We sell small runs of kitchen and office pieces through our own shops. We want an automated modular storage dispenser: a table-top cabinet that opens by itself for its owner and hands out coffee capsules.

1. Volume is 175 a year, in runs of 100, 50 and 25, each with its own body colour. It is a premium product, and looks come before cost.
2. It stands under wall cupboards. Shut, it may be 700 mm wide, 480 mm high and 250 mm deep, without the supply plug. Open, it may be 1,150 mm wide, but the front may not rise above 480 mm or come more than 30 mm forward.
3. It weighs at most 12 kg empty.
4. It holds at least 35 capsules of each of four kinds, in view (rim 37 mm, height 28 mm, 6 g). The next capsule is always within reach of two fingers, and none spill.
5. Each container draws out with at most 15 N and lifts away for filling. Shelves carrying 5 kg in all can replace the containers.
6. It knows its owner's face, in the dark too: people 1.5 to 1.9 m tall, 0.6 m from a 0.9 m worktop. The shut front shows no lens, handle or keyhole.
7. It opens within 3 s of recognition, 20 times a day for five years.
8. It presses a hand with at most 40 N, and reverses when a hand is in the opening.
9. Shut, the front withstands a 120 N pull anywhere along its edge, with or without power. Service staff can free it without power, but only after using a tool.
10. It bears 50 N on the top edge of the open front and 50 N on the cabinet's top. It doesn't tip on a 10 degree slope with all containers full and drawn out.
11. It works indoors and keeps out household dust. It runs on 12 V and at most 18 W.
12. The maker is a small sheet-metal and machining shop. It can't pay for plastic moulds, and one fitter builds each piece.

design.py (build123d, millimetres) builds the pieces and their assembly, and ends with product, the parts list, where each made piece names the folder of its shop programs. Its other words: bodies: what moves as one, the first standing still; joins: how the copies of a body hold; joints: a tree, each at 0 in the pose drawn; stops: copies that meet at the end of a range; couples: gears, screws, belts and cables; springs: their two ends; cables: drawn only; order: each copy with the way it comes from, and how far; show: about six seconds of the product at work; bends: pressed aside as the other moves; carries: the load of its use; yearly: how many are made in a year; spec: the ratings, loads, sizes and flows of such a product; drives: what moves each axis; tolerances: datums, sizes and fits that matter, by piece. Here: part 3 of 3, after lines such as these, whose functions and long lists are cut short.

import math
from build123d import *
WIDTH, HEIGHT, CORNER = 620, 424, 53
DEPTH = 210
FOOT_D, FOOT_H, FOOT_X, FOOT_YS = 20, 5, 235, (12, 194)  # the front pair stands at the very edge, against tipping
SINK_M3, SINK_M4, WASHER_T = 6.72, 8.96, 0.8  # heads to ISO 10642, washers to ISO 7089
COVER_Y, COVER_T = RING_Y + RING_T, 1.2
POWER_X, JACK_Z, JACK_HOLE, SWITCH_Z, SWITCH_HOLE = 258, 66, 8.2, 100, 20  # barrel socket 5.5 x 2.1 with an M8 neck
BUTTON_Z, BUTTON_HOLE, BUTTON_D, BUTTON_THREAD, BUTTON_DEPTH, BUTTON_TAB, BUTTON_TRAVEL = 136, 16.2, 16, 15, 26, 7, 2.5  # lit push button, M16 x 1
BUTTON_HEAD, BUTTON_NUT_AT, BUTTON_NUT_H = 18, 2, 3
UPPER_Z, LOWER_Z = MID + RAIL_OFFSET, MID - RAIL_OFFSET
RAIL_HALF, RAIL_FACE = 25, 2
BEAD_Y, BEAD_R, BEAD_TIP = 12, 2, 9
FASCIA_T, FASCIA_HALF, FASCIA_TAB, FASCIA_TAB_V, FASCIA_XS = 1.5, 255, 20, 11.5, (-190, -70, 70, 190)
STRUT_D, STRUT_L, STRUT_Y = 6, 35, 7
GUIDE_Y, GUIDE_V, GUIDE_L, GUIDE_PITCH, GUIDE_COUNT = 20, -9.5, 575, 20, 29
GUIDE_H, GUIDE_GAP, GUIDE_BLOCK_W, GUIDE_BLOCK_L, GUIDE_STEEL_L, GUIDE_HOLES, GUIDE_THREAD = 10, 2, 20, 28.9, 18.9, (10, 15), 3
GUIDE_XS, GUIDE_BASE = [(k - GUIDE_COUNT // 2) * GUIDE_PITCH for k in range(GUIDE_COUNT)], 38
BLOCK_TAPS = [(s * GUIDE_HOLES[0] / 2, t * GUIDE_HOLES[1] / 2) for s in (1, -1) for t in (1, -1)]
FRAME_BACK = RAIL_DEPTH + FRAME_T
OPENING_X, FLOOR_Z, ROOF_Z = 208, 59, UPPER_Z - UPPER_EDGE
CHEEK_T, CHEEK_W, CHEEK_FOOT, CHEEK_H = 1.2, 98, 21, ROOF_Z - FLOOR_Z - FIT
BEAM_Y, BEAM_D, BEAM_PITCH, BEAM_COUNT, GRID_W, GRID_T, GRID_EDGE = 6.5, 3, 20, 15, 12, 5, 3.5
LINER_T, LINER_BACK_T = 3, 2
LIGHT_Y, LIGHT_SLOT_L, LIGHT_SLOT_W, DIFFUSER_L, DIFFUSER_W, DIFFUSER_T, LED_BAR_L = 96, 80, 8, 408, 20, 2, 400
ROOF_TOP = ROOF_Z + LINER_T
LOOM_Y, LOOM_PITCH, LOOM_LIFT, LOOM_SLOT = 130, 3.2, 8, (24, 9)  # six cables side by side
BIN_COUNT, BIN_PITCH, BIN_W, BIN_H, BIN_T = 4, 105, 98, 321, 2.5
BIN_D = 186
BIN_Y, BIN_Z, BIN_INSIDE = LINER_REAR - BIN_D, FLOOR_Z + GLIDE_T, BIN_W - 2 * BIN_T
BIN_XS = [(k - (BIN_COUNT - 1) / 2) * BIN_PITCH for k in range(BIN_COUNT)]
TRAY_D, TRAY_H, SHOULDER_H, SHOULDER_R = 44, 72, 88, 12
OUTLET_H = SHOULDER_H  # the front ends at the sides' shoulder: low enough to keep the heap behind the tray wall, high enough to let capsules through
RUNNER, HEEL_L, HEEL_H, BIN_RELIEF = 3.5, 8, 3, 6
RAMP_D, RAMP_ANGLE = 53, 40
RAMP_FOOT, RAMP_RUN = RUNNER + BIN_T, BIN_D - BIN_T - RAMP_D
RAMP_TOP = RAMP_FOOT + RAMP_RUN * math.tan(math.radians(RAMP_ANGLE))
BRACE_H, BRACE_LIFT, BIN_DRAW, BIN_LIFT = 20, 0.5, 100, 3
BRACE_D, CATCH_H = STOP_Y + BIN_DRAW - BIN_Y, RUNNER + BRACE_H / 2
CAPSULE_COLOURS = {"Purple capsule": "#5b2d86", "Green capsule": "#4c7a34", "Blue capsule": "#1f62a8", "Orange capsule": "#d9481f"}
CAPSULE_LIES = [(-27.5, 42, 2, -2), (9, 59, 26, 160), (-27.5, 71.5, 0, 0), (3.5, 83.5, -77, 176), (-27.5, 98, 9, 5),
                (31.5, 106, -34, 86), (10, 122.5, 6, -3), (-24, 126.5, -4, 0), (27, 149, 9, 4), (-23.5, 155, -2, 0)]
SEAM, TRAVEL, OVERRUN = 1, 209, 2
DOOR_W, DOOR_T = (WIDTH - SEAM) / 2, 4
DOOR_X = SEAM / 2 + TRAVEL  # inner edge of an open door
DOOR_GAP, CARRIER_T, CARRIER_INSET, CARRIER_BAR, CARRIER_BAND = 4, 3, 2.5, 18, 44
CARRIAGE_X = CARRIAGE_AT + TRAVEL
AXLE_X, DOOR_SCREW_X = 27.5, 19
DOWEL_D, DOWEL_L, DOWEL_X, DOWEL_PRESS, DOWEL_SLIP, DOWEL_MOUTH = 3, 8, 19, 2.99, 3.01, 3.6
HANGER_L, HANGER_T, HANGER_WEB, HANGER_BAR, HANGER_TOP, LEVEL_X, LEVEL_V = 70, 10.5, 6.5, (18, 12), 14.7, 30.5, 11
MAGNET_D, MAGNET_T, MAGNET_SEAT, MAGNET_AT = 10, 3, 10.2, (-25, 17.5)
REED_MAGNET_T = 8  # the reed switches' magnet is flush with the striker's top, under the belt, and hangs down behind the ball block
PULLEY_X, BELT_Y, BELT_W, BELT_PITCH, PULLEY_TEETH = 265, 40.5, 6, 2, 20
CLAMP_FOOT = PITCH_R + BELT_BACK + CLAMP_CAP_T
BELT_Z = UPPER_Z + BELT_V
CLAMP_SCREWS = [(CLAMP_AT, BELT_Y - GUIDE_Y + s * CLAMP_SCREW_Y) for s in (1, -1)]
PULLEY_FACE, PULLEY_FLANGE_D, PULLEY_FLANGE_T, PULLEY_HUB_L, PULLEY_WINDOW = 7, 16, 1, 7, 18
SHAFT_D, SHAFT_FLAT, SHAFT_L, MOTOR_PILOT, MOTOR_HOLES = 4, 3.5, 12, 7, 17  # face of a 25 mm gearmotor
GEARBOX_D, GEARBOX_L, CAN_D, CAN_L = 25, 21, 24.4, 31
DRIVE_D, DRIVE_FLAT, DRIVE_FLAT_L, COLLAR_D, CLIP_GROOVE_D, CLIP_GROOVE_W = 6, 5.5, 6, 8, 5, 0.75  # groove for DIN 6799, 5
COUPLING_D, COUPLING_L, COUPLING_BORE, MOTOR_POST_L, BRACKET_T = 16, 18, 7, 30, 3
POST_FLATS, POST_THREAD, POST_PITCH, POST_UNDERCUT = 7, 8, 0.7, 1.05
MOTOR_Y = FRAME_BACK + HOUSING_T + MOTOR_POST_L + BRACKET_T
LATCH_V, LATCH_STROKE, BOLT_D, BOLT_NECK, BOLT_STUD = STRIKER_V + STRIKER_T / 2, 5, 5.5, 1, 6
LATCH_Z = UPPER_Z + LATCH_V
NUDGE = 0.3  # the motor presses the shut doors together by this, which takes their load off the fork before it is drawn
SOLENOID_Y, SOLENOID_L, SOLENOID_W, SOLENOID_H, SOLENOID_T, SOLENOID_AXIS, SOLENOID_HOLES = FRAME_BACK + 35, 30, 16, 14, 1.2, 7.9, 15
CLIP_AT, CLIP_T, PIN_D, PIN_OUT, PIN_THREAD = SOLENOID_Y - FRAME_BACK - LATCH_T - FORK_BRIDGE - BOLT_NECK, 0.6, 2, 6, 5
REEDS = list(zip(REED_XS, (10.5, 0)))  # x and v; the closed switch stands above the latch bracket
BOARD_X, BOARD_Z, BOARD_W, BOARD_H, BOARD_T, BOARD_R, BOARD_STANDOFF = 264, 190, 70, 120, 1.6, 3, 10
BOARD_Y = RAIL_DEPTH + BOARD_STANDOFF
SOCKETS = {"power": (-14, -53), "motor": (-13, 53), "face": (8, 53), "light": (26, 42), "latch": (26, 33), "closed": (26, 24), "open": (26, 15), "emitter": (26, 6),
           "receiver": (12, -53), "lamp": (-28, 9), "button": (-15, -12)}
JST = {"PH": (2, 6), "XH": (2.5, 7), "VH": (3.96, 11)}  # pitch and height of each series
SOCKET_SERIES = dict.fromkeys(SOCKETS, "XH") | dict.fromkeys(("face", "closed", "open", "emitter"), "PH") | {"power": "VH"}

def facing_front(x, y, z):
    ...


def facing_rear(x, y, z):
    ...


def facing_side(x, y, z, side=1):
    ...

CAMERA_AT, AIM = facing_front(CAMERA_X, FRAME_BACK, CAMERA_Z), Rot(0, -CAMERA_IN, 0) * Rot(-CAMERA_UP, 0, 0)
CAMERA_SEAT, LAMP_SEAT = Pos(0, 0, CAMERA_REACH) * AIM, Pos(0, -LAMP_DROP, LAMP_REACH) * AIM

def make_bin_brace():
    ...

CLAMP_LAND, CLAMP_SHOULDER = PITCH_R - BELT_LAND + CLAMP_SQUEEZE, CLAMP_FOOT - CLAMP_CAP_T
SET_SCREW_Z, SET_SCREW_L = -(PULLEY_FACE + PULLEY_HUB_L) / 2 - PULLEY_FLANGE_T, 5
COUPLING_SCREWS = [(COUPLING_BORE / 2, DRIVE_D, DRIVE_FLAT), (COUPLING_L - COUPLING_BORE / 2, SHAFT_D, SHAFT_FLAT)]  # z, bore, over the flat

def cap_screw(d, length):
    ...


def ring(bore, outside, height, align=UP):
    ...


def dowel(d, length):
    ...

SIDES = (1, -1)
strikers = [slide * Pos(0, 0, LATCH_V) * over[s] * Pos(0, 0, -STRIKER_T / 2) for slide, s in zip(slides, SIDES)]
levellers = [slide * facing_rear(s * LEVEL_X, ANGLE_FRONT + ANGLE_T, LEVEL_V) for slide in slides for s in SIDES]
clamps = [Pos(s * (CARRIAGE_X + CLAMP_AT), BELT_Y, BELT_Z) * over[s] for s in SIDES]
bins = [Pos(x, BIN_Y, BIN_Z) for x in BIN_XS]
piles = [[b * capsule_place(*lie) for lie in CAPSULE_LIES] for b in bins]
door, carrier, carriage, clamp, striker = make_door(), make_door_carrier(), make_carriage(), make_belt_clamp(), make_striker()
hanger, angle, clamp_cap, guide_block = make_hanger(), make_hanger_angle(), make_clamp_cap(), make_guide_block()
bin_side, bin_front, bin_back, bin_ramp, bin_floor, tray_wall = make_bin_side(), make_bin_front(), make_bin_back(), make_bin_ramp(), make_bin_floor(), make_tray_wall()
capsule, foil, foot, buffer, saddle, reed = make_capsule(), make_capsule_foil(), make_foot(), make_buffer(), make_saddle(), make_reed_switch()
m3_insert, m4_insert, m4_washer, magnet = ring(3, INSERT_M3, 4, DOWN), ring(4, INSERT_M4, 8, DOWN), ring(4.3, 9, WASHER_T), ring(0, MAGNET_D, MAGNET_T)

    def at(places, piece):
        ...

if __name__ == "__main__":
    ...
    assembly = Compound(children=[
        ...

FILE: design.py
        *at([facing_rear(side * CARRIAGE_X + s * DOWEL_X, HANGER_WEB - DOOR_GAP, UPPER_Z + LEVEL_V) for side in SIDES for s in SIDES], dowel(DOWEL_D, DOWEL_L)),  # Hanger dowel
        *at(levellers, m4_washer),  # Level washer
        *at([place * Pos(0, 0, WASHER_T) for place in levellers], cap_screw(4, 8)),  # Level screw
        *at(clamps, clamp),  # Belt clamp
        *at([c * Pos(0, 0, CLAMP_SHOULDER) for c in clamps], clamp_cap),  # Clamp cap
        *at([Pos(s * (CARRIAGE_X + x), GUIDE_Y + y, BELT_Z + CLAMP_FOOT) for s in SIDES for x, y in CLAMP_SCREWS], cap_screw(2.5, 20)),  # Clamp screw
        strikers[1] * Pos(*MAGNET_AT) * ring(0, MAGNET_D, REED_MAGNET_T),  # Magnet-1

        *at([b * facing_side(x, 0, 0) for b in bins for x in (-BIN_W / 2, BIN_INSIDE / 2)], bin_side),  # Bin side
        *at([b * facing_front(0, TRAY_D + BIN_T, OUTLET_H) for b in bins], bin_front),  # Bin front
        *at([b * facing_front(0, BIN_D, RAMP_TOP) for b in bins], bin_back),  # Bin back
        *at([b * Location((0, RAMP_D, RAMP_FOOT), (RAMP_ANGLE, 0, 0)) * Pos(0, 0, -BIN_T) for b in bins], bin_ramp),  # Bin ramp
        *at([b * Pos(0, 0, RUNNER) for b in bins], bin_floor),  # Bin floor
        *at([b * facing_front(0, BIN_T, RAMP_FOOT) for b in bins], tray_wall),  # Tray wall
        *at([b * facing_front(0, d, h) for b in bins for d, h in ((BRACE_D + BIN_T, BRACE_LIFT), (BIN_D, RUNNER))], make_bin_brace()),  # Bin brace
        *at([b * facing_front(0, BIN_D, CATCH_H) for b in bins], magnet),  # Bin magnet
        *at(piles[0], capsule),  # Purple capsule
        *at(piles[1], capsule),  # Green capsule
        *at(piles[2], capsule),  # Blue capsule
        *at(piles[3], capsule),  # Orange capsule
        *at([place for pile in piles for place in pile], foil),  # Capsule foil
    ])


# ---------------------------------------------------------------- product

GRAPHITE, DARK, PALE, BLUE = "#2b2724", "#262626 plastic", "#969492 plastic", "#40557a paint"
ALU, SHEET_ALU, STAINLESS = "aluminium 6063-T6", "aluminium 5052-H32", "stainless steel 304"
STEEL, BRASS = "free-cutting steel 11SMnPb30", "brass C260"
MADE = {
    "Shell": ("ABS", BLUE), "Rear ring": ("ABS", "black plastic"), "Rear cover": (SHEET_ALU, GRAPHITE + " paint"),
    "Front frame": (SHEET_ALU, "aluminium"), "Camera plate": ("PA12", "black plastic"), "Upper rail": (ALU, GRAPHITE + " anodised"), "Lower rail": (ALU, GRAPHITE + " anodised"),
    "Right cheek": (SHEET_ALU, "#1c1a19 anodised"), "Left cheek": (SHEET_ALU, "#1c1a19 anodised"), "Fascia": (SHEET_ALU, GRAPHITE + " anodised"),
    "Liner floor": ("ABS", DARK), "Liner roof": ("ABS", DARK), "Liner side": ("ABS", DARK), "Liner back": ("ABS", PALE), "Cleat": ("ABS", DARK),
    "Divider": ("ABS", "black plastic"), "Diffuser": ("acrylic", "white plastic"), "Rod guide": ("ABS", DARK),
    "Door": ("acrylic", GRAPHITE + " plastic"), "Door carrier": (SHEET_ALU, GRAPHITE + " anodised"), "Carriage": (STEEL, "blackened steel"), "Hanger": (STEEL, "blackened steel"),
    "Hanger angle": ("aluminium 6061-T6", "aluminium"), "Guide roller": ("acetal (POM)", "black plastic"), "Belt clamp": ("aluminium 6061-T6", "aluminium"), "Clamp cap": (STAINLESS, "stainless steel"),
    "Striker": (STAINLESS, "stainless steel"), "End block": ("PA12", "black plastic"),
    "Bearing block": ("aluminium 6061-T6", "aluminium"), "Drive shaft": ("stainless steel 303", "stainless steel"),
    "Motor bracket": (STAINLESS, "stainless steel"), "Idler bracket": (STAINLESS, "stainless steel"), "Latch bracket": (STAINLESS, "stainless steel"),
    "Idler spacer": ("brass C360", "brass"), "Release rod": ("acetal (POM)", "black plastic"), "Main board": ("FR4", "green plastic"),
    **{name: ("acrylic", "clear") for name in ("Bin side", "Bin front", "Bin back", "Bin ramp", "Bin floor", "Tray wall", "Bin brace")},
    "Bin stop": ("PA12", "black plastic"), "Left end block": ("PA12", "black plastic"), "Latch fork": (BRASS, "brass"),
}
STANDARD = {  # screws of rollers, hangers, pulley, coupling, motor, clamps, carriers and solenoid, and the plunger's stud, go in with thread locker
    "Ring insert": "INSERT M3x4", "Clinch nut": "CLINCH M4", "Board standoff": f"STANDOFF M3x{BOARD_STANDOFF}",
    **{name: "ISO4762 M4x8" for name in ("Rail screw", "Fascia screw", "Camera screw", "Latch screw", "Level screw", "Post screw")},
    "Guide screw": "ISO4762 M3x8", "Angle screw": "ISO4762 M3x8", "Block screw": "ISO4762 M3x10", "Bracket screw": "ISO4762 M4x10", "Housing screw": "ISO4762 M4x20", "Clamp screw": "ISO4762 M2.5x20",
    "Shell screw": "ISO10642 M4x12", "Sole screw": "ISO10642 M3x10", "Carrier screw": "ISO10642 M3x10", "Motor screw": "ISO10642 M3x6", "Module screw": "TAPPING 2.9x9.5",
    "Frame screw": "ISO7380 M4x10", "Roller axle": "ISO7380 M4x12", "Board screw": "ISO7380 M3x8", "Solenoid screw": "ISO7380 M3x3", "Reed screw": "ISO7380 M3x8",
    "Set screw": f"ISO4026 M3x{SET_SCREW_L}", "Idler nut": "ISO4032 M4", "Bracket washer": "ISO7089 M4", "Level washer": "ISO7089 M4", "Shaft clip": f"DIN6799 {CLIP_GROOVE_D}",
    "Roller bearing inner": "BEARING 624", "Roller bearing outer": "BEARING 624", "Foot": f"FOOT {FOOT_D}x{FOOT_H}",
    **{name: f"MAGNET {MAGNET_D}x{MAGNET_T}" for name in ("Bin magnet", "Catch magnet")},  # N42, magnetised along the axis; all go in with north to the rear
    "Ear screw": "TAPPING 2.9x9.5", "Fascia post screw": "ISO10642 M3x10", "Hanger dowel": f"ISO2338 {DOWEL_D}x{DOWEL_L}",
    "Power socket": "JACK 5.5x2.1", "Socket nut": "ISO4035 M8x1",
}
MOTOR = "gear motor 25 mm, 12 V 4 W, 34:1, 150 rpm, 0.1 N m, encoder"
SOLENOID = "latch solenoid 12 V, 5 W, frame 30 x 16 x 14, stroke 5, spring return, threaded ends"
ROCKER = "round rocker switch, hole 20, on-off, 6 A 250 V"
MR105 = "sealed ball bearing MR105, 5 x 10 x 4"
F696 = "sealed flanged ball bearing F696, 6 x 15 x 5"
GUIDE = f"profile rail and carriage miniature 9, standard, {GUIDE_L} long, 1.86 kN"
BUTTON = "panel push button 16 mm, momentary, flush, 3 A, lit 12 V"
COFFEE = "coffee capsule 37 x 28"


def unit(name, material, finish, grams, **more):
    return {"bought": name, "material": material, "finish": finish, "grams": grams, **more}


def thread(male, d, start, end):
    return {"male": male, "d": d, "pitch": {2: 0.4, 3: 0.5, 4: 0.7, 16: 1}[d], "from": start, "to": end}


pieces = {name: {"folder": name.lower().replace(" ", "_"), "material": material, "finish": finish} for name, (material, finish) in MADE.items()}
pieces |= {name: {"bought": size} for name, size in STANDARD.items()}
pieces |= {
    "Gearmotor": unit(MOTOR, "steel", "zinc steel", 98, threads=[thread(False, 3, [s * MOTOR_HOLES / 2, 0, 0], [s * MOTOR_HOLES / 2, 0, -4.5]) for s in (1, -1)]),
    "Gearmotor shaft": unit(MOTOR, "steel", "steel", 2),
    "Drive pulley": unit("timing pulley GT2, 20 teeth, 6 mm belt, bore 6", "aluminium 6061", "aluminium", 6,
                         threads=[thread(False, 3, [x * DRIVE_D / 2, y * DRIVE_D / 2, SET_SCREW_Z], [x * PULLEY_FLANGE_D / 2, y * PULLEY_FLANGE_D / 2, SET_SCREW_Z]) for x, y in ((1, 0), (0, 1))]),
    "Coupling": unit("Oldham coupling 16 x 18, bores 6 and 4, 0.7 N m", "aluminium 6061", "aluminium", 7,
                     threads=[thread(False, 3, [d / 2, 0, z], [COUPLING_D / 2, 0, z]) for z, d, _ in COUPLING_SCREWS]),
    "Drive bearing inner": unit(F696, "bearing steel", "steel", 1.3),
    "Drive bearing outer": unit(F696, "bearing steel", "steel", 3),
    "Motor post": unit("male-female hexagon standoff M4 x 30 + 8, 7 across flats, brass", "brass", "brass", 10.82,
                       threads=[thread(True, 4, [0, 0, -POST_UNDERCUT], [0, 0, -POST_THREAD]), thread(False, 4, [0, 0, MOTOR_POST_L], [0, 0, MOTOR_POST_L - POST_THREAD])]),
    "Fascia post": unit(f"aluminium round spacer M3 x {STRUT_L}, threaded, outside {STRUT_D}, black", "aluminium 6061", "black anodised", 2.1, threads=[thread(False, 3, [0, 0, 0], [0, 0, STRUT_L])]),
    "Guide rail": unit(GUIDE, "bearing steel", "ground steel", 218),
    "Guide block": unit(GUIDE, "bearing steel", "ground steel", 16, threads=[thread(False, 3, [x, y, GUIDE_H], [x, y, GUIDE_H - GUIDE_THREAD]) for x, y in BLOCK_TAPS]),
    "Idler pulley": unit("toothed idler pulley GT2, 20 teeth, 6 mm belt, seat 10", "aluminium 6061", "aluminium", 1.2),
    "Idler bearing inner": unit(MR105, "bearing steel", "steel", 0.4),
    "Idler bearing outer": unit(MR105, "bearing steel", "steel", 0.9),
    "Idler axle": unit("shoulder screw 5 x 20, M4, 12.9", "alloy steel 12.9", "blackened steel", 5.6, threads=[thread(True, 4, [0, 0, 0], [0, 0, -8])]),
    "Idler shim": unit("inner-ring shim for bearings, 5.1 x 6.5 x 0.5", "stainless steel 304", "stainless steel", 0.05),
    "Roller shim": unit("steel spacer ring 4.1 x 7 x 2", "steel", "zinc steel", 0.4),
    "Belt": unit("timing belt round-tooth 2 mm, 6 wide, endless, 1100 long, 550 teeth", "rubber", "black rubber", 8.1, flexible=True),
    "Latch solenoid": unit(SOLENOID, "zinc steel", "zinc steel", 24, threads=[thread(False, 3, [s * SOLENOID_HOLES / 2, 0, -SOLENOID_AXIS], [s * SOLENOID_HOLES / 2, 0, SOLENOID_T - SOLENOID_AXIS]) for s in (1, -1)]),
    "Latch bolt": unit(SOLENOID, "steel", "blackened steel", 6, threads=[thread(True, 2, [-SOLENOID_L / 2 - PIN_OUT + PIN_THREAD, 0, 0], [-SOLENOID_L / 2 - PIN_OUT, 0, 0]),
                                                                         thread(True, 3, [CLIP_AT + BOLT_NECK, 0, 0], [CLIP_AT + BOLT_NECK + BOLT_STUD, 0, 0])]),
    "Latch spring": unit(SOLENOID, "spring steel", "steel", 0.15, flexible=True),
    "Reed switch": unit("reed switch sensor with slotted flange, 23 x 14 x 6, 24 V 0.5 A, pull-in 15 to 20 AT, 2.5 mT", "PBT", "black plastic", 3),
    # It is glued in with epoxy, with its poles along the reed switches
    "Magnet": unit(f"neodymium disc magnet {MAGNET_D} x {REED_MAGNET_T}, N42, magnetised across its diameter", "neodymium", "nickel", 4.7),
    "Beam emitter": unit("infrared light grid, emitter strip, 15 beams at 20, 5 V 60 mA", "PC", "black plastic", 20),
    "Beam receiver": unit("infrared light grid, receiver strip, 15 beams at 20, trips at 10 % loss, 5 V 20 mA", "PC", "black plastic", 20),
    "Face module": unit("infrared face recognition camera module for a separate lamp, serial, 5 V 1.5 W", "FR4", "black plastic", 11),
    "Infrared lamp": unit("infrared LED lamp board 850 nm, 12 V 1 W", "FR4", "black plastic", 3),
    "LED light bar": unit("rigid LED light bar 400 x 12, 12 V 3 W, warm white", "aluminium", "white plastic", 20),
    "Power switch": unit(ROCKER, "PA6", "black plastic", 4.1),
    "Power rocker": unit(ROCKER, "PC", "black plastic", 1.6),
    "Enrol button": unit(BUTTON, "stainless steel 304", "stainless steel", 13.7, threads=[thread(True, BUTTON_D, [0, 0, 0], [0, 0, -BUTTON_THREAD])]),
    "Button cap": unit(BUTTON, "stainless steel 304", "stainless steel", 2.3),
    "Button nut": unit(BUTTON, "nickel brass", "nickel", 2.4, threads=[thread(False, BUTTON_D, [0, 0, -BUTTON_NUT_AT], [0, 0, -BUTTON_NUT_AT - BUTTON_NUT_H])]),
    "Cover screw": unit("security button head screw M3 x 5, pin in hexagon", "stainless steel 304", "stainless steel", 0.5, threads=[thread(True, 3, [0, 0, 0], [0, 0, -5])]),
    # Its knurl, 6.3 across, is melted into the wall and is not drawn
    "Cleat insert": unit("brass heat-set insert M4 x 8, for a 5.6 hole", "brass", "brass", 1, threads=[thread(False, 4, [0, 0, 0], [0, 0, -8])]),
    "Glide strip": unit("self-adhesive PTFE glide tape on glass fabric, 8 x 0.25", "PTFE-coated glass fabric", "black plastic", 0.8),
    "Cable saddle": unit("self-adhesive cable saddle 20 x 8", "PA6", "white plastic", 1.2),
    "Buffer": unit("rubber push-in buffer 5 x 3, barbed stem 3, grip 2", "rubber", "black rubber", 0.1),
    **{name: unit("self-adhesive pile strip 6 x 5", "felt", "black felt", 2) for name in ("Pile strip", "Door wiper")},
    "Meeting strip": unit("self-adhesive pile strip 3 x 4", "felt", "black felt", 1),
    "Vent filter": unit("coarse polyester filter mat 48 x 47 x 5, self-adhesive edge", "felt", "black felt", 0.5),
    "Capsule foil": unit(COFFEE, "aluminium", "#d8d8d8 paint", 0.2, prop=True),
    # A capsule is drawn as a solid body and its foil
    **{name: unit(COFFEE, "aluminium", colour + " paint", 5.8, prop=True) for name, colour in CAPSULE_COLOURS.items()},
}


def some(name, *numbers):
    return [f"{name}-{n}" for n in numbers]


def first(name, count):
    return some(name, *range(1, count + 1))


def put(copies, way=None, travel=30, **more):
    return {"put": [copies] if isinstance(copies, str) else copies, **({"from": way, "travel": travel} if way else {}), **more}


def group(name, *steps):
    return {"group": name, "steps": list(steps)}


def route(corners, radius):
    """A cable's points on the body: straight runs with round bends."""
    corners = [Vector(c) for c in corners]
    ways = [(b - a).normalized() for a, b in zip(corners, corners[1:])]
    points = [(corners[0], ways[0])]
    for corner, come, go in zip(corners[1:], ways, ways[1:]):
        lead = radius * math.tan(math.radians(come.get_angle(go)) / 2)
        points += [(corner - come * lead, come), (corner + go * lead, go)]
    return [["body", [round(v, 1) for v in p], [round(v, 2) for v in way]] for p, way in points + [(corners[-1], ways[-1])]]


def cable(d, colour, *corners):
    return {"d": d, "finish": colour + " rubber", "through": route(corners, 3.1 * d)}


def plug(name, reach, pin=0):
    """From a socket on the main board straight back to y = reach; pin counts from the socket's middle."""
    (u, v), (pitch, height) = SOCKETS[name], JST[SOCKET_SERIES[name]]
    x = BOARD_X - u - pin * pitch
    return (x, BOARD_Y + BOARD_T + height, BOARD_Z + v), (x, reach, BOARD_Z + v)


def loom(name, lane, x, pin=0):
    """Up the right bay, through the liner's side and along the roof to x."""
    y = LOOM_Y + lane * LOOM_PITCH
    start, bend = plug(name, y, pin)
    return start, bend, (RISER_X, y, bend[2]), (RISER_X, y, LOOM_Z), (x, y, LOOM_Z)


RIGHT, LEFT, FRONT, REAR, ABOVE, BELOW = [1, 0, 0], [-1, 0, 0], [0, -1, 0], [0, 1, 0], [0, 0, 1], [0, 0, -1]
LOOM_Z, RISER_X, MOTOR_END = ROOF_TOP + LOOM_LIFT, OPENING_X + LINER_T + LOOM_LIFT, MOTOR_Y + GEARBOX_L + CAN_L + 9
JACK_END, SWITCH_END, BUTTON_END = COVER_Y + COVER_T - 13, COVER_Y + COVER_T - 22, COVER_Y + COVER_T - BUTTON_DEPTH - BUTTON_TAB
GRID_X, GRID_Y = OPENING_X + CHEEK_T + GRID_T, BEAM_Y - GRID_EDGE + GRID_W / 2
SLACK_Z = 25  # the cover's wires hang in a loop, so that it can be laid aside before they are unplugged
PILE, END_BLOCKS = len(CAPSULE_LIES), ["End block-1", "Left end block-1"]
bodies, joints, joins, couples = {"body": []}, [], [], []


def share(piece, each, k):
    """The k-th set of so many copies."""
    return some(piece, *range(each * k + 1, each * (k + 1) + 1))


# Doors with their ball blocks and rollers
DOOR_PIECES = {1: ("Door", "Door carrier", "Meeting strip", "Carriage", "Hanger", "Hanger angle", "Striker", "Belt clamp", "Clamp cap"), 4: ("Carrier screw",), 8: ("Angle screw",),
               2: ("Guide block", "Hanger dowel", "Level screw", "Level washer", "Clamp screw", "Door wiper", "Roller axle", "Roller shim", "Roller bearing inner")}
for k, (name, side) in enumerate((("right door", 1), ("left door", -1))):
    bodies[name] = [copy for each, names in DOOR_PIECES.items() for piece in names for copy in share(piece, each, k)]
    joints.append({"name": name, "type": "slide", "on": "body", "moves": name, "at": [side * CARRIAGE_X, GUIDE_Y, UPPER_Z + GUIDE_V + GUIDE_H / 2], "axis": [side, 0, 0],
                   "range": [-DOOR_X, OVERRUN], "after": {"latch": LATCH_STROKE}})
    joins += [[copy, f"Hanger-{k + 1}", "press"] for copy in share("Hanger dowel", 2, k)]
    # The skin is bonded with elastic tape; the tape's thickness is left out
    joins += [[copy, f"Door carrier-{k + 1}", "glue"] for copy in (f"Door-{k + 1}", f"Meeting strip-{k + 1}", *share("Door wiper", 2, k))]
    for n in (2 * k + 1, 2 * k + 2):
        bodies[f"roller {n}"] = [f"Guide roller-{n}", f"Roller bearing outer-{n}"]
        joints.append({"name": f"roller {n}", "type": "hinge", "on": name, "moves": f"roller {n}", "at": [side * (CARRIAGE_X + (-1) ** n * AXLE_X), BEAD_Y, LOWER_Z], "axis": REAR})
        joins.append([f"Guide roller-{n}", f"Roller bearing outer-{n}", "press"])
bodies["left door"].append("Magnet-1")

# Belt drive, latch and switches
bodies |= {"pulley": ["Gearmotor shaft-1", "Coupling-1", "Drive shaft-1", "Shaft clip-1", "Drive pulley-1", *first("Drive bearing inner", 2), *first("Set screw", 4)],
           "idler": ["Idler pulley-1", *first("Idler bearing outer", 2)], "latch": ["Latch bolt-1", "Latch fork-1", "Release rod-1"], "rocker": ["Power rocker-1"], "button": ["Button cap-1"]}
joints += [
    {"name": "pulley", "type": "hinge", "on": "body", "moves": "pulley", "at": [PULLEY_X, BELT_Y, BELT_Z], "axis": REAR},
    {"name": "idler", "type": "hinge", "on": "body", "moves": "idler", "at": [-PULLEY_X, BELT_Y, BELT_Z], "axis": REAR},
    {"name": "latch", "type": "slide", "on": "body", "moves": "latch", "at": [0, SOLENOID_Y, LATCH_Z], "axis": REAR, "range": [0, LATCH_STROKE]},
    {"name": "rocker", "type": "hinge", "on": "body", "moves": "rocker", "at": [POWER_X, COVER_Y + COVER_T, SWITCH_Z], "axis": RIGHT, "range": [0, 20], "holds_by": ["Power switch-1", "Power rocker-1"]},
    {"name": "button", "type": "slide", "on": "body", "moves": "button", "at": [POWER_X, COVER_Y + COVER_T, BUTTON_Z], "axis": FRONT, "range": [0, BUTTON_TRAVEL]},
]
DEGREES_PER_MM = 360 / (PULLEY_TEETH * BELT_PITCH)
couples += [
    {"follows": "pulley", "drive": "right door", "ratio": DEGREES_PER_MM, "between": ["Drive pulley-1", "Belt clamp-1"], "belt": "Belt-1"},
    {"follows": "idler", "drive": "pulley", "between": ["Idler pulley-1", "Drive pulley-1"], "belt": "Belt-1"},
    {"follows": "left door", "drive": "pulley", "ratio": 1 / DEGREES_PER_MM, "between": ["Belt clamp-2", "Drive pulley-1"], "belt": "Belt-1"},
]

# The panels of a bin are annealed and joined with solvent cement. Its capsules lie loose, and are counted to the bin
bin_steps = []

for k, (colour, x) in enumerate(zip(CAPSULE_COLOURS, BIN_XS)):
    name, sides = f"bin {k + 1}", some("Bin side", 2 * k + 1, 2 * k + 2)
    panels = [f"{piece}-{k + 1}" for piece in ("Bin floor", "Tray wall", "Bin ramp", "Bin back", "Bin front")] + share("Bin brace", 2, k)
    bin_magnet, catch_magnet = f"Bin magnet-{k + 1}", f"Catch magnet-{k + 1}"
    load = list(zip(first(colour, PILE), some("Capsule foil", *range(k * PILE + 1, (k + 1) * PILE + 1))))
    bodies[name] = sides + panels + [bin_magnet] + [copy for pair in load for copy in pair]
    # A bin only rests in its track: drawn to the stop, it is lifted over it and taken away
    joints.append({"name": name, "type": "slide", "on": "body", "moves": name, "at": [x, BIN_Y, BIN_Z], "axis": FRONT, "range": [0, BIN_DRAW], "lifts_off": True, "holds_by": [bin_magnet, catch_magnet]})
    joins += [[copy, side, "glue"] for copy in panels for side in sides] + [[panels[0], panels[1], "glue"]]
    joins += [[bin_magnet, panels[-1], "glue"], [catch_magnet, "Liner back-1", "glue"], [f"Bin stop-{k + 1}", "Liner floor-1", "glue"]]
    bin_steps += [group(name, put(sides[0]), *(put(copy, RIGHT) for copy in panels), put(sides[1], RIGHT), put(bin_magnet, REAR),
                        *(put(list(pair), path=[[0, 0, 35], [0, 24, 0], [0, 0, BIN_H]] if n < 2 else [[0, 0, BIN_H]]) for n, pair in enumerate(load))),
                  put("@" + name, path=[[0, -BIN_DRAW, 0], [0, 0, BIN_LIFT], [0, -BIN_D, 0]])]

# Liner, cleats and ring are joined with solvent cement; light, light grid, strips, saddles, filter mats and feet with adhesive tape.
joins += [[deck, side, "glue"] for deck in ("Liner floor-1", "Liner roof-1", "Liner back-1") for side in first("Liner side", 2)]
joins += [["Liner back-1", deck, "glue"] for deck in ("Liner floor-1", "Liner roof-1")]
joins += [[f"Cleat-{n + 1}", f"Liner side-{n // 2 % 2 + 1}", "glue"] for n in range(8)] + [[f"Cleat insert-{n}", f"Cleat-{n}", "press"] for n in range(1, 9)]
joins += [[copy, "Rear ring-1", "press"] for copy in first("Ring insert", 6)] + [[copy, "Shell-1", "glue"] for copy in ["Rear ring-1", *first("Foot", 4)]]
joins += [[copy, "Front frame-1", "press"] for copy in first("Clinch nut", 2) + first("Board standoff", 6)] + [[copy, "Bearing block-1", "press"] for copy in first("Drive bearing outer", 2)]
joins += [[f"Buffer-{n}", block, "snap"] for n, block in enumerate(END_BLOCKS, 1)] + [[copy, "Idler pulley-1", "press"] for copy in first("Idler bearing outer", 2)]
joins += [[copy, "Liner roof-1", "glue"] for copy in ["Diffuser-1", "Rod guide-1", *first("Cable saddle", 4)]] + [[f"Cable saddle-{n + 5}", f"Liner side-{n // 2 + 1}", "glue"] for n in range(4)]
joins += [[copy, deck, "glue"] for k, deck in enumerate(("Liner floor-1", "Liner roof-1")) for copy in share("Glide strip", 2 * BIN_COUNT, k)]
joins += [["LED light bar-1", "Diffuser-1", "glue"], ["Pile strip-1", "Right cheek-1", "glue"], ["Pile strip-2", "Left cheek-1", "glue"], ["Magnet-1", "Striker-2", "glue"]]
joins += [["Beam receiver-1", "Right cheek-1", "glue"], ["Beam emitter-1", "Left cheek-1", "glue"], ["Power switch-1", "Rear cover-1", "snap"]]
joins += [[copy, "Rear cover-1", "glue"] for copy in first("Vent filter", 2)]


def carriage_group(n):
    steps = [put(f"Carriage-{n}")]
    for a in (2 * n - 1, 2 * n):
        steps += [group(f"roller {a}", put(f"Guide roller-{a}"), put([f"Roller bearing outer-{a}", f"Roller bearing inner-{a}"], REAR, 12)),
                  put(f"Roller shim-{a}", REAR), put(f"@roller {a}", REAR), put(f"Roller axle-{a}", REAR)]
    return group(f"carriage {n}", *steps)


def hanger_steps(n):
    return [group(f"hanger {n}", put(f"Hanger-{n}"), put(share("Hanger dowel", 2, n - 1), REAR), put(f"Hanger angle-{n}", REAR),
                  put(share("Level washer", 2, n - 1), REAR), put(share("Level screw", 2, n - 1), REAR)),
            put(f"@hanger {n}", ABOVE), put(share("Angle screw", 8, n - 1), ABOVE)]


def set_screw_step(n, turn=0):
    angle = math.radians(180 / PULLEY_TEETH + turn)
    return put(f"Set screw-{n}", [math.cos(angle), 0, math.sin(angle)], 12)


def module_lead(name, d, colour, seat, reach, pin=0):
    x, y, z = (CAMERA_AT * seat * Pos(-pin * JST[SOCKET_SERIES[name]][0], 0, -5)).position
    return cable(d, colour, *plug(name, reach, pin), (x, reach, z), (x, y, z))


def button_lead(colour, pin, tab):
    """Down to the slack loop, and up again to one of the button's tabs."""
    (x, y, z), start = (POWER_X - tab[0], 128 - 3 * pin, BUTTON_Z + tab[1]), plug("button", 106, pin)
    lane = start[1][0]
    return cable(1.5, colour, *start, (lane, 106, SLACK_Z), (lane, y, SLACK_Z), (lane, y, z), (x, y + 20, z), (x, BUTTON_END, z))


AIMED = list(Plane(CAMERA_AT * AIM).z_dir)
COVERED = [n for n, x in enumerate(GUIDE_XS, 1) if abs(x) > CARRIAGE_X - HANGER_L / 2]  # the guide's screws that lie under the blocks of an open door
# Motor, idler, face module, lamp and board are reached with the rear cover off, and so is the release rod.
# For belt, latch, switches and light the shell is drawn off backward (six screws), the chassis laid on its back, and the fascia lifted with its end blocks (six).
order = [
    put("Front frame-1"), put(first("Clinch nut", 2) + first("Board standoff", 6), FRONT),
    put("Lower rail-1", FRONT), put(first("Rail screw", 5), REAR), put("Upper rail-1", FRONT), put(some("Rail screw", 6, 7, 8, 9), REAR),
    carriage_group(1), carriage_group(2), put("@carriage 1", RIGHT, 120), put("@carriage 2", LEFT, 120),
    put(["Guide rail-1", *first("Guide block", 4)], ABOVE, 40), put([f"Guide screw-{n}" for n in range(1, GUIDE_COUNT + 1) if n not in COVERED], ABOVE, 40),
    put(some("Guide screw", *COVERED), ABOVE, 40, aside={f"Guide block-{n}": [-100 if n < 3 else 100, 0, 0] for n in range(1, 5)}),
    put(END_BLOCKS, ABOVE, 40), put(first("Block screw", 2), ABOVE, 40),
    put("Buffer-1", path=[[-8, 0, 0], [0, 0, 30]]), put("Buffer-2", path=[[8, 0, 0], [0, 0, 30]]),
    group("drive", put("Bearing block-1"), put(["Drive bearing outer-1", "Drive bearing inner-1"], FRONT), put(["Drive bearing outer-2", "Drive bearing inner-2"], REAR),
          put("Drive shaft-1", FRONT, 45), put("Shaft clip-1", [-math.cos(math.pi / PULLEY_TEETH), 0, -math.sin(math.pi / PULLEY_TEETH)], 15),
          put("Drive pulley-1", FRONT), set_screw_step(1), set_screw_step(2, 90), put("Coupling-1", REAR), set_screw_step(3), put(first("Motor post", 2), REAR)),
    put("@drive", REAR, 40), put(first("Housing screw", 2), REAR),
    group("motor", put(["Gearmotor-1", "Gearmotor shaft-1"]), put("Motor bracket-1", FRONT), put(first("Motor screw", 2), FRONT)),
    put("@motor", REAR), put(first("Post screw", 2), REAR), set_screw_step(4),
    group("idler", put("Idler pulley-1"), put(["Idler bearing outer-1", "Idler bearing inner-1"], REAR), put(["Idler bearing outer-2", "Idler bearing inner-2"], FRONT),
          put("Idler shim-1", FRONT), put("Idler axle-1", FRONT), put("Idler spacer-1", REAR), put("Idler bracket-1", REAR), put("Idler nut-1", REAR)),
    put("@idler", REAR, 40), put(first("Bracket washer", 2), REAR), put(first("Bracket screw", 2), REAR),
    # The left striker is laid on its blocks before the belt, as its magnet doesn't pass over them
    group("magnet", put("Striker-2"), put("Magnet-1", BELOW)), put("@magnet", ABOVE, 40),
    # The belt goes over the pulleys in the open trough, with the idler slid inward, and is tensioned before it is clamped
    put("Belt-1", path=[[0, -13, 0], [0, 0, 30]]),
    put("Striker-1", FRONT, 55),
    # The clamp screws are tightened home, metal on metal, with 0.4 N m
    put("Clamp cap-2", FRONT, 55), put(first("Belt clamp", 2), FRONT, 55), put("Clamp cap-1", ABOVE), put(first("Clamp screw", 4), ABOVE),
    *hanger_steps(1), *hanger_steps(2),
    put("Fascia post-1", ABOVE, 40), put("Fascia post screw-1", BELOW),
    # The fascia is pressed down on its ears while they are screwed to the end blocks; the tabs follow
    put("Fascia-1", ABOVE), put(first("Ear screw", 2), FRONT), put(first("Fascia screw", 4), REAR),
    group("solenoid", put(["Latch solenoid-1", "Latch bolt-1", "Latch spring-1"]), put("Latch fork-1", FRONT)),
    group("latch", put("Latch bracket-1"), put("@solenoid", REAR, 80), put(first("Solenoid screw", 2), BELOW), put("Release rod-1", REAR)),
    put(first("Reed switch", 2), REAR), put(first("Reed screw", 4), REAR),
    # With both strikers drawn against the prongs, the bracket centres itself before its screws are tightened
    put("@latch", REAR), put(first("Latch screw", 2), REAR),
    group("camera", put("Camera plate-1"), put(["Face module-1", "Infrared lamp-1"], AIMED), put(first("Module screw", 4), AIMED)),
    put("@camera", REAR, 65), put(first("Camera screw", 2), REAR), put("Main board-1", REAR), put(first("Board screw", 6), REAR),
    group("roof", put("Liner roof-1"), put(share("Glide strip", 8, 1), BELOW), put("Rod guide-1", ABOVE)),
    group("liner", put("Liner floor-1"), put(share("Glide strip", 8, 0), ABOVE), put(first("Bin stop", BIN_COUNT), ABOVE), put(first("Divider", 3), ABOVE), put("@roof", ABOVE),
          put("Liner side-1", RIGHT), put("Liner side-2", LEFT), put("Liner back-1", REAR), put(first("Catch magnet", BIN_COUNT), REAR),
          put(first("Cleat", 4), FRONT), put(some("Cleat", 5, 6, 7, 8), REAR), put(first("Cleat insert", 4), FRONT), put(some("Cleat insert", 5, 6, 7, 8), REAR),
          put("Diffuser-1", ABOVE), put("LED light bar-1", ABOVE), put(first("Cable saddle", 4), ABOVE), put(some("Cable saddle", 5, 6), RIGHT), put(some("Cable saddle", 7, 8), LEFT)),
    put("@liner", REAR, 230),
    group("right cheek", put("Right cheek-1"), put("Beam receiver-1", RIGHT), put("Pile strip-1", FRONT)), put("@right cheek", FRONT, 65),
    group("left cheek", put("Left cheek-1"), put("Beam emitter-1", LEFT), put("Pile strip-2", FRONT)), put("@left cheek", FRONT, 65),
    put(first("Frame screw", 4), FRONT, 65),
    *(group(f"carrier {n}", put(f"Door carrier-{n}"), put(some("Door wiper", 2 * n - 1, 2 * n), REAR), put(f"Meeting strip-{n}", way)) for n, way in ((1, LEFT), (2, RIGHT))),
    put("@carrier 1", FRONT), put("@carrier 2", FRONT), put(first("Carrier screw", 8), FRONT),
    group("shell", put("Shell-1"), put("Rear ring-1", REAR), put(first("Ring insert", 6), REAR), put(first("Foot", 4), BELOW)),
    put("@shell", REAR, DEPTH + 20), put(first("Shell screw", 4), REAR), put(first("Sole screw", 2), BELOW),
    group("cover", put("Rear cover-1"), put(first("Vent filter", 2), FRONT), put("Power socket-1", REAR), put("Socket nut-1", FRONT), put(["Power switch-1", "Power rocker-1"], REAR),
          put(["Enrol button-1", "Button cap-1"], REAR, 40), put("Button nut-1", FRONT, 40)),
    put("@cover", REAR, 40), put(first("Cover screw", 6), REAR),
    # This step sets the seam: the carriers are shut and latched, and the skins are bonded on with a 1 mm gauge between them, flush with the shell's top
    put(first("Door", 2), FRONT),
    *bin_steps,
]

product = {
    "name": "Automated modular storage dispenser",
    "yearly": 175,  # three editions of 100, 50 and 25, taken as one year's work
    "pieces": pieces,
    "bodies": bodies,
    "joins": joins,
    "joints": joints,
    "couples": couples,
    "stops": [{"joint": "right door", "at": OVERRUN, "between": ["Hanger angle-1", "Buffer-1"]}, {"joint": "right door", "at": -DOOR_X, "between": ["Door-1", "Door-2"]},
              {"joint": "latch", "at": 0, "between": ["Latch fork-1", "Latch bracket-1"]}, {"joint": "latch", "at": LATCH_STROKE, "between": ["Latch bolt-1", "Latch solenoid-1"]},
              *({"joint": f"bin {n}", "at": 0, "between": [f"Bin back-{n}", "Liner back-1"]} for n in range(1, BIN_COUNT + 1)),
              *({"joint": f"bin {n}", "at": BIN_DRAW, "between": [f"Bin brace-{2 * n - 1}", f"Bin stop-{n}"]} for n in range(1, BIN_COUNT + 1))],
    "bends": [["Meeting strip-1", "Meeting strip-2"]],
    "springs": [{"copy": "Latch spring-1", "from": ["body", [0, SOLENOID_Y - SOLENOID_L / 2, LATCH_Z]], "to": ["latch", [0, SOLENOID_Y - CLIP_AT + CLIP_T, LATCH_Z]]}],
    # 0.1 N m at 150 rpm on a pitch radius of 6.37 mm; the bridge's limit of 0.45 A is 0.16 N m. The controller shuts the doors at half speed.
    "drives": [{"joint": "right door", "by": ["Gearmotor-1", "Gearmotor shaft-1"], "rated": 15.7, "peak": 25, "speed": 100},
               {"joint": "latch", "by": ["Latch solenoid-1", "Latch bolt-1"], "rated": 1.5, "peak": 8, "speed": 100}],
    # Rails: +12V from a 3 A adapter through the rear socket, the rocker switch (which cuts every drive), J1, a 2 A resettable fuse and a diode, clamped by D4; +5V, 1 A, from U1.
    # Gearmotor, 0.3 A, limited to 0.45 A: bridge U3; its encoder on +5V to U2; both by the six-core cable from J2.
    # Face module, +5V 0.3 A and serial link: Q4, J3; its infrared lamp, +12V 0.08 A: Q5, J11. LED light bar, +12V 0.25 A: Q1, J4. Latch solenoid, +12V 0.42 A: Q2, J5.
    # Closed and open reed switches: inputs of U2, J6 and J7. Light grid: emitter, +5V 60 mA: Q3, J8; receiver, +5V 20 mA: input of U2, J9. A hand or a drawn bin in it keeps the doors open.
    # Enrol button: input of U2, and its light ring, +12V 15 mA: Q6; both by the four wires from J12. The buzzer BZ1 sounds a face taken or refused, and a fault.
    # A long press allows one enrolment, but only while the doors stand open or no face is stored; a short one holds the open doors open, or shuts them.
    # Faces are taken only with the doors shut, through the right door's windows: after the long press the doors shut and latch, and the ring blinks for 30 s while the new face is taken.
    "cables": [
        cable(2, "red", (POWER_X - 1.5, JACK_END, JACK_Z), (POWER_X - 1.5, 165, JACK_Z), (POWER_X, 165, SWITCH_Z - 3.5), (POWER_X, SWITCH_END, SWITCH_Z - 3.5)),
        cable(2, "red", *plug("power", 90, -0.5), (POWER_X + 8, 90, SLACK_Z), (POWER_X + 8, 150, SLACK_Z), (POWER_X, 150, SWITCH_Z + 3.5), (POWER_X, SWITCH_END, SWITCH_Z + 3.5)),
        cable(2, "black", *plug("power", 84, 0.5), (POWER_X + 1.5, 84, SLACK_Z), (POWER_X + 1.5, 140, SLACK_Z), (POWER_X + 1.5, 140, JACK_Z), (POWER_X + 1.5, JACK_END, JACK_Z)),
        *(button_lead(colour, k - 1.5, tab) for k, (colour, tab) in enumerate((("yellow", (-4, 0)), ("black", (0, 0)), ("white", (0, -4)), ("red", (0, 4))))),
        cable(4, "grey", *plug("motor", 182), (PULLEY_X - 10, 182, BELT_Z), (PULLEY_X - 10, MOTOR_END, BELT_Z)),
        module_lead("face", 3, "grey", CAMERA_SEAT, 110), module_lead("lamp", 1.5, "black", LAMP_SEAT, 96, -0.5), module_lead("lamp", 1.5, "red", LAMP_SEAT, 96, 0.5),
        *(cable(1.5, colour, *loom("light", lane, x, pin), (x, LIGHT_Y + 12, ROOF_TOP + 3.5), (x, LIGHT_Y + 6, ROOF_TOP + 3.5))
          for colour, lane, x, pin in (("red", -2.4, 190, 0.5), ("black", -1.9, 186, -0.5))),
        cable(2.4, "red", *loom("latch", -1, 24), (24, 114, LOOM_Z), (24, SOLENOID_Y, LATCH_Z), (5.7, SOLENOID_Y, LATCH_Z)),
        *(cable(2.4, "black", *loom(name, lane, x), (x, 104, LOOM_Z), (x, 78, UPPER_Z + v), (x, FRAME_BACK + 6, UPPER_Z + v)) for lane, (name, (x, v)) in enumerate(zip(("closed", "open"), REEDS))),
        cable(2.4, "blue", *loom("emitter", 2, -RISER_X), (-RISER_X, LOOM_Y + 2 * LOOM_PITCH, 190), (-250, 78, 160), (-250, GRID_Y, 160), (-GRID_X, GRID_Y, 160)),
        cable(3, "blue", *plug("receiver", 92), (252, 92, 100), (252, GRID_Y, 100), (GRID_X, GRID_Y, 100)),
    ],
    "order": order,
    "tolerances": {"together": [["Hanger", "Hanger angle"]]},
    "carries": [{"on": ["Liner floor-1"], "newtons": 50}],
    "show": [{"move": {"latch": LATCH_STROKE}, "seconds": 0.2}, {"move": {"right door": -TRAVEL - NUDGE}, "seconds": 4.2}, {"move": {"latch": 0}, "seconds": 0.2}, {"move": {"right door": -TRAVEL}, "seconds": 0.2},
             {"move": {"right door": -TRAVEL - NUDGE}, "seconds": 0.1}, {"move": {"latch": LATCH_STROKE}, "seconds": 0.2},
             {"move": {"right door": 0}, "seconds": 2.1}, {"move": {"latch": 0, "bin 3": BIN_DRAW}, "light": True, "seconds": 0.8}, {"move": {"bin 3": 0}, "light": True, "seconds": 0.8}],
    "spec": {"size": [2 * (DOOR_X + DOOR_W), DEPTH + DOOR_GAP + CARRIER_T + DOOR_T, HEIGHT + FOOT_H], "volts": 12, "watts": 18,
             "work": [{"drive": "right door", "by": "motor", "out": "left door", "travel": TRAVEL, "newtons": 6, "rated": 15.7}],
             "loads": [{"on": "Door-1", "newtons": 50, "way": BELOW, "at": [DOOR_X + DOOR_W - CORNER, -DOOR_GAP - CARRIER_T - DOOR_T / 2, FOOT_H + HEIGHT]},  # a hand on the open door
                       {"on": "Fascia-1", "newtons": 50, "way": BELOW, "at": [FASCIA_HALF / 2, STRUT_Y, UPPER_Z + RAIL_HALF]}],  # what stands on the top, through the shell
             "grams": 11100},
}
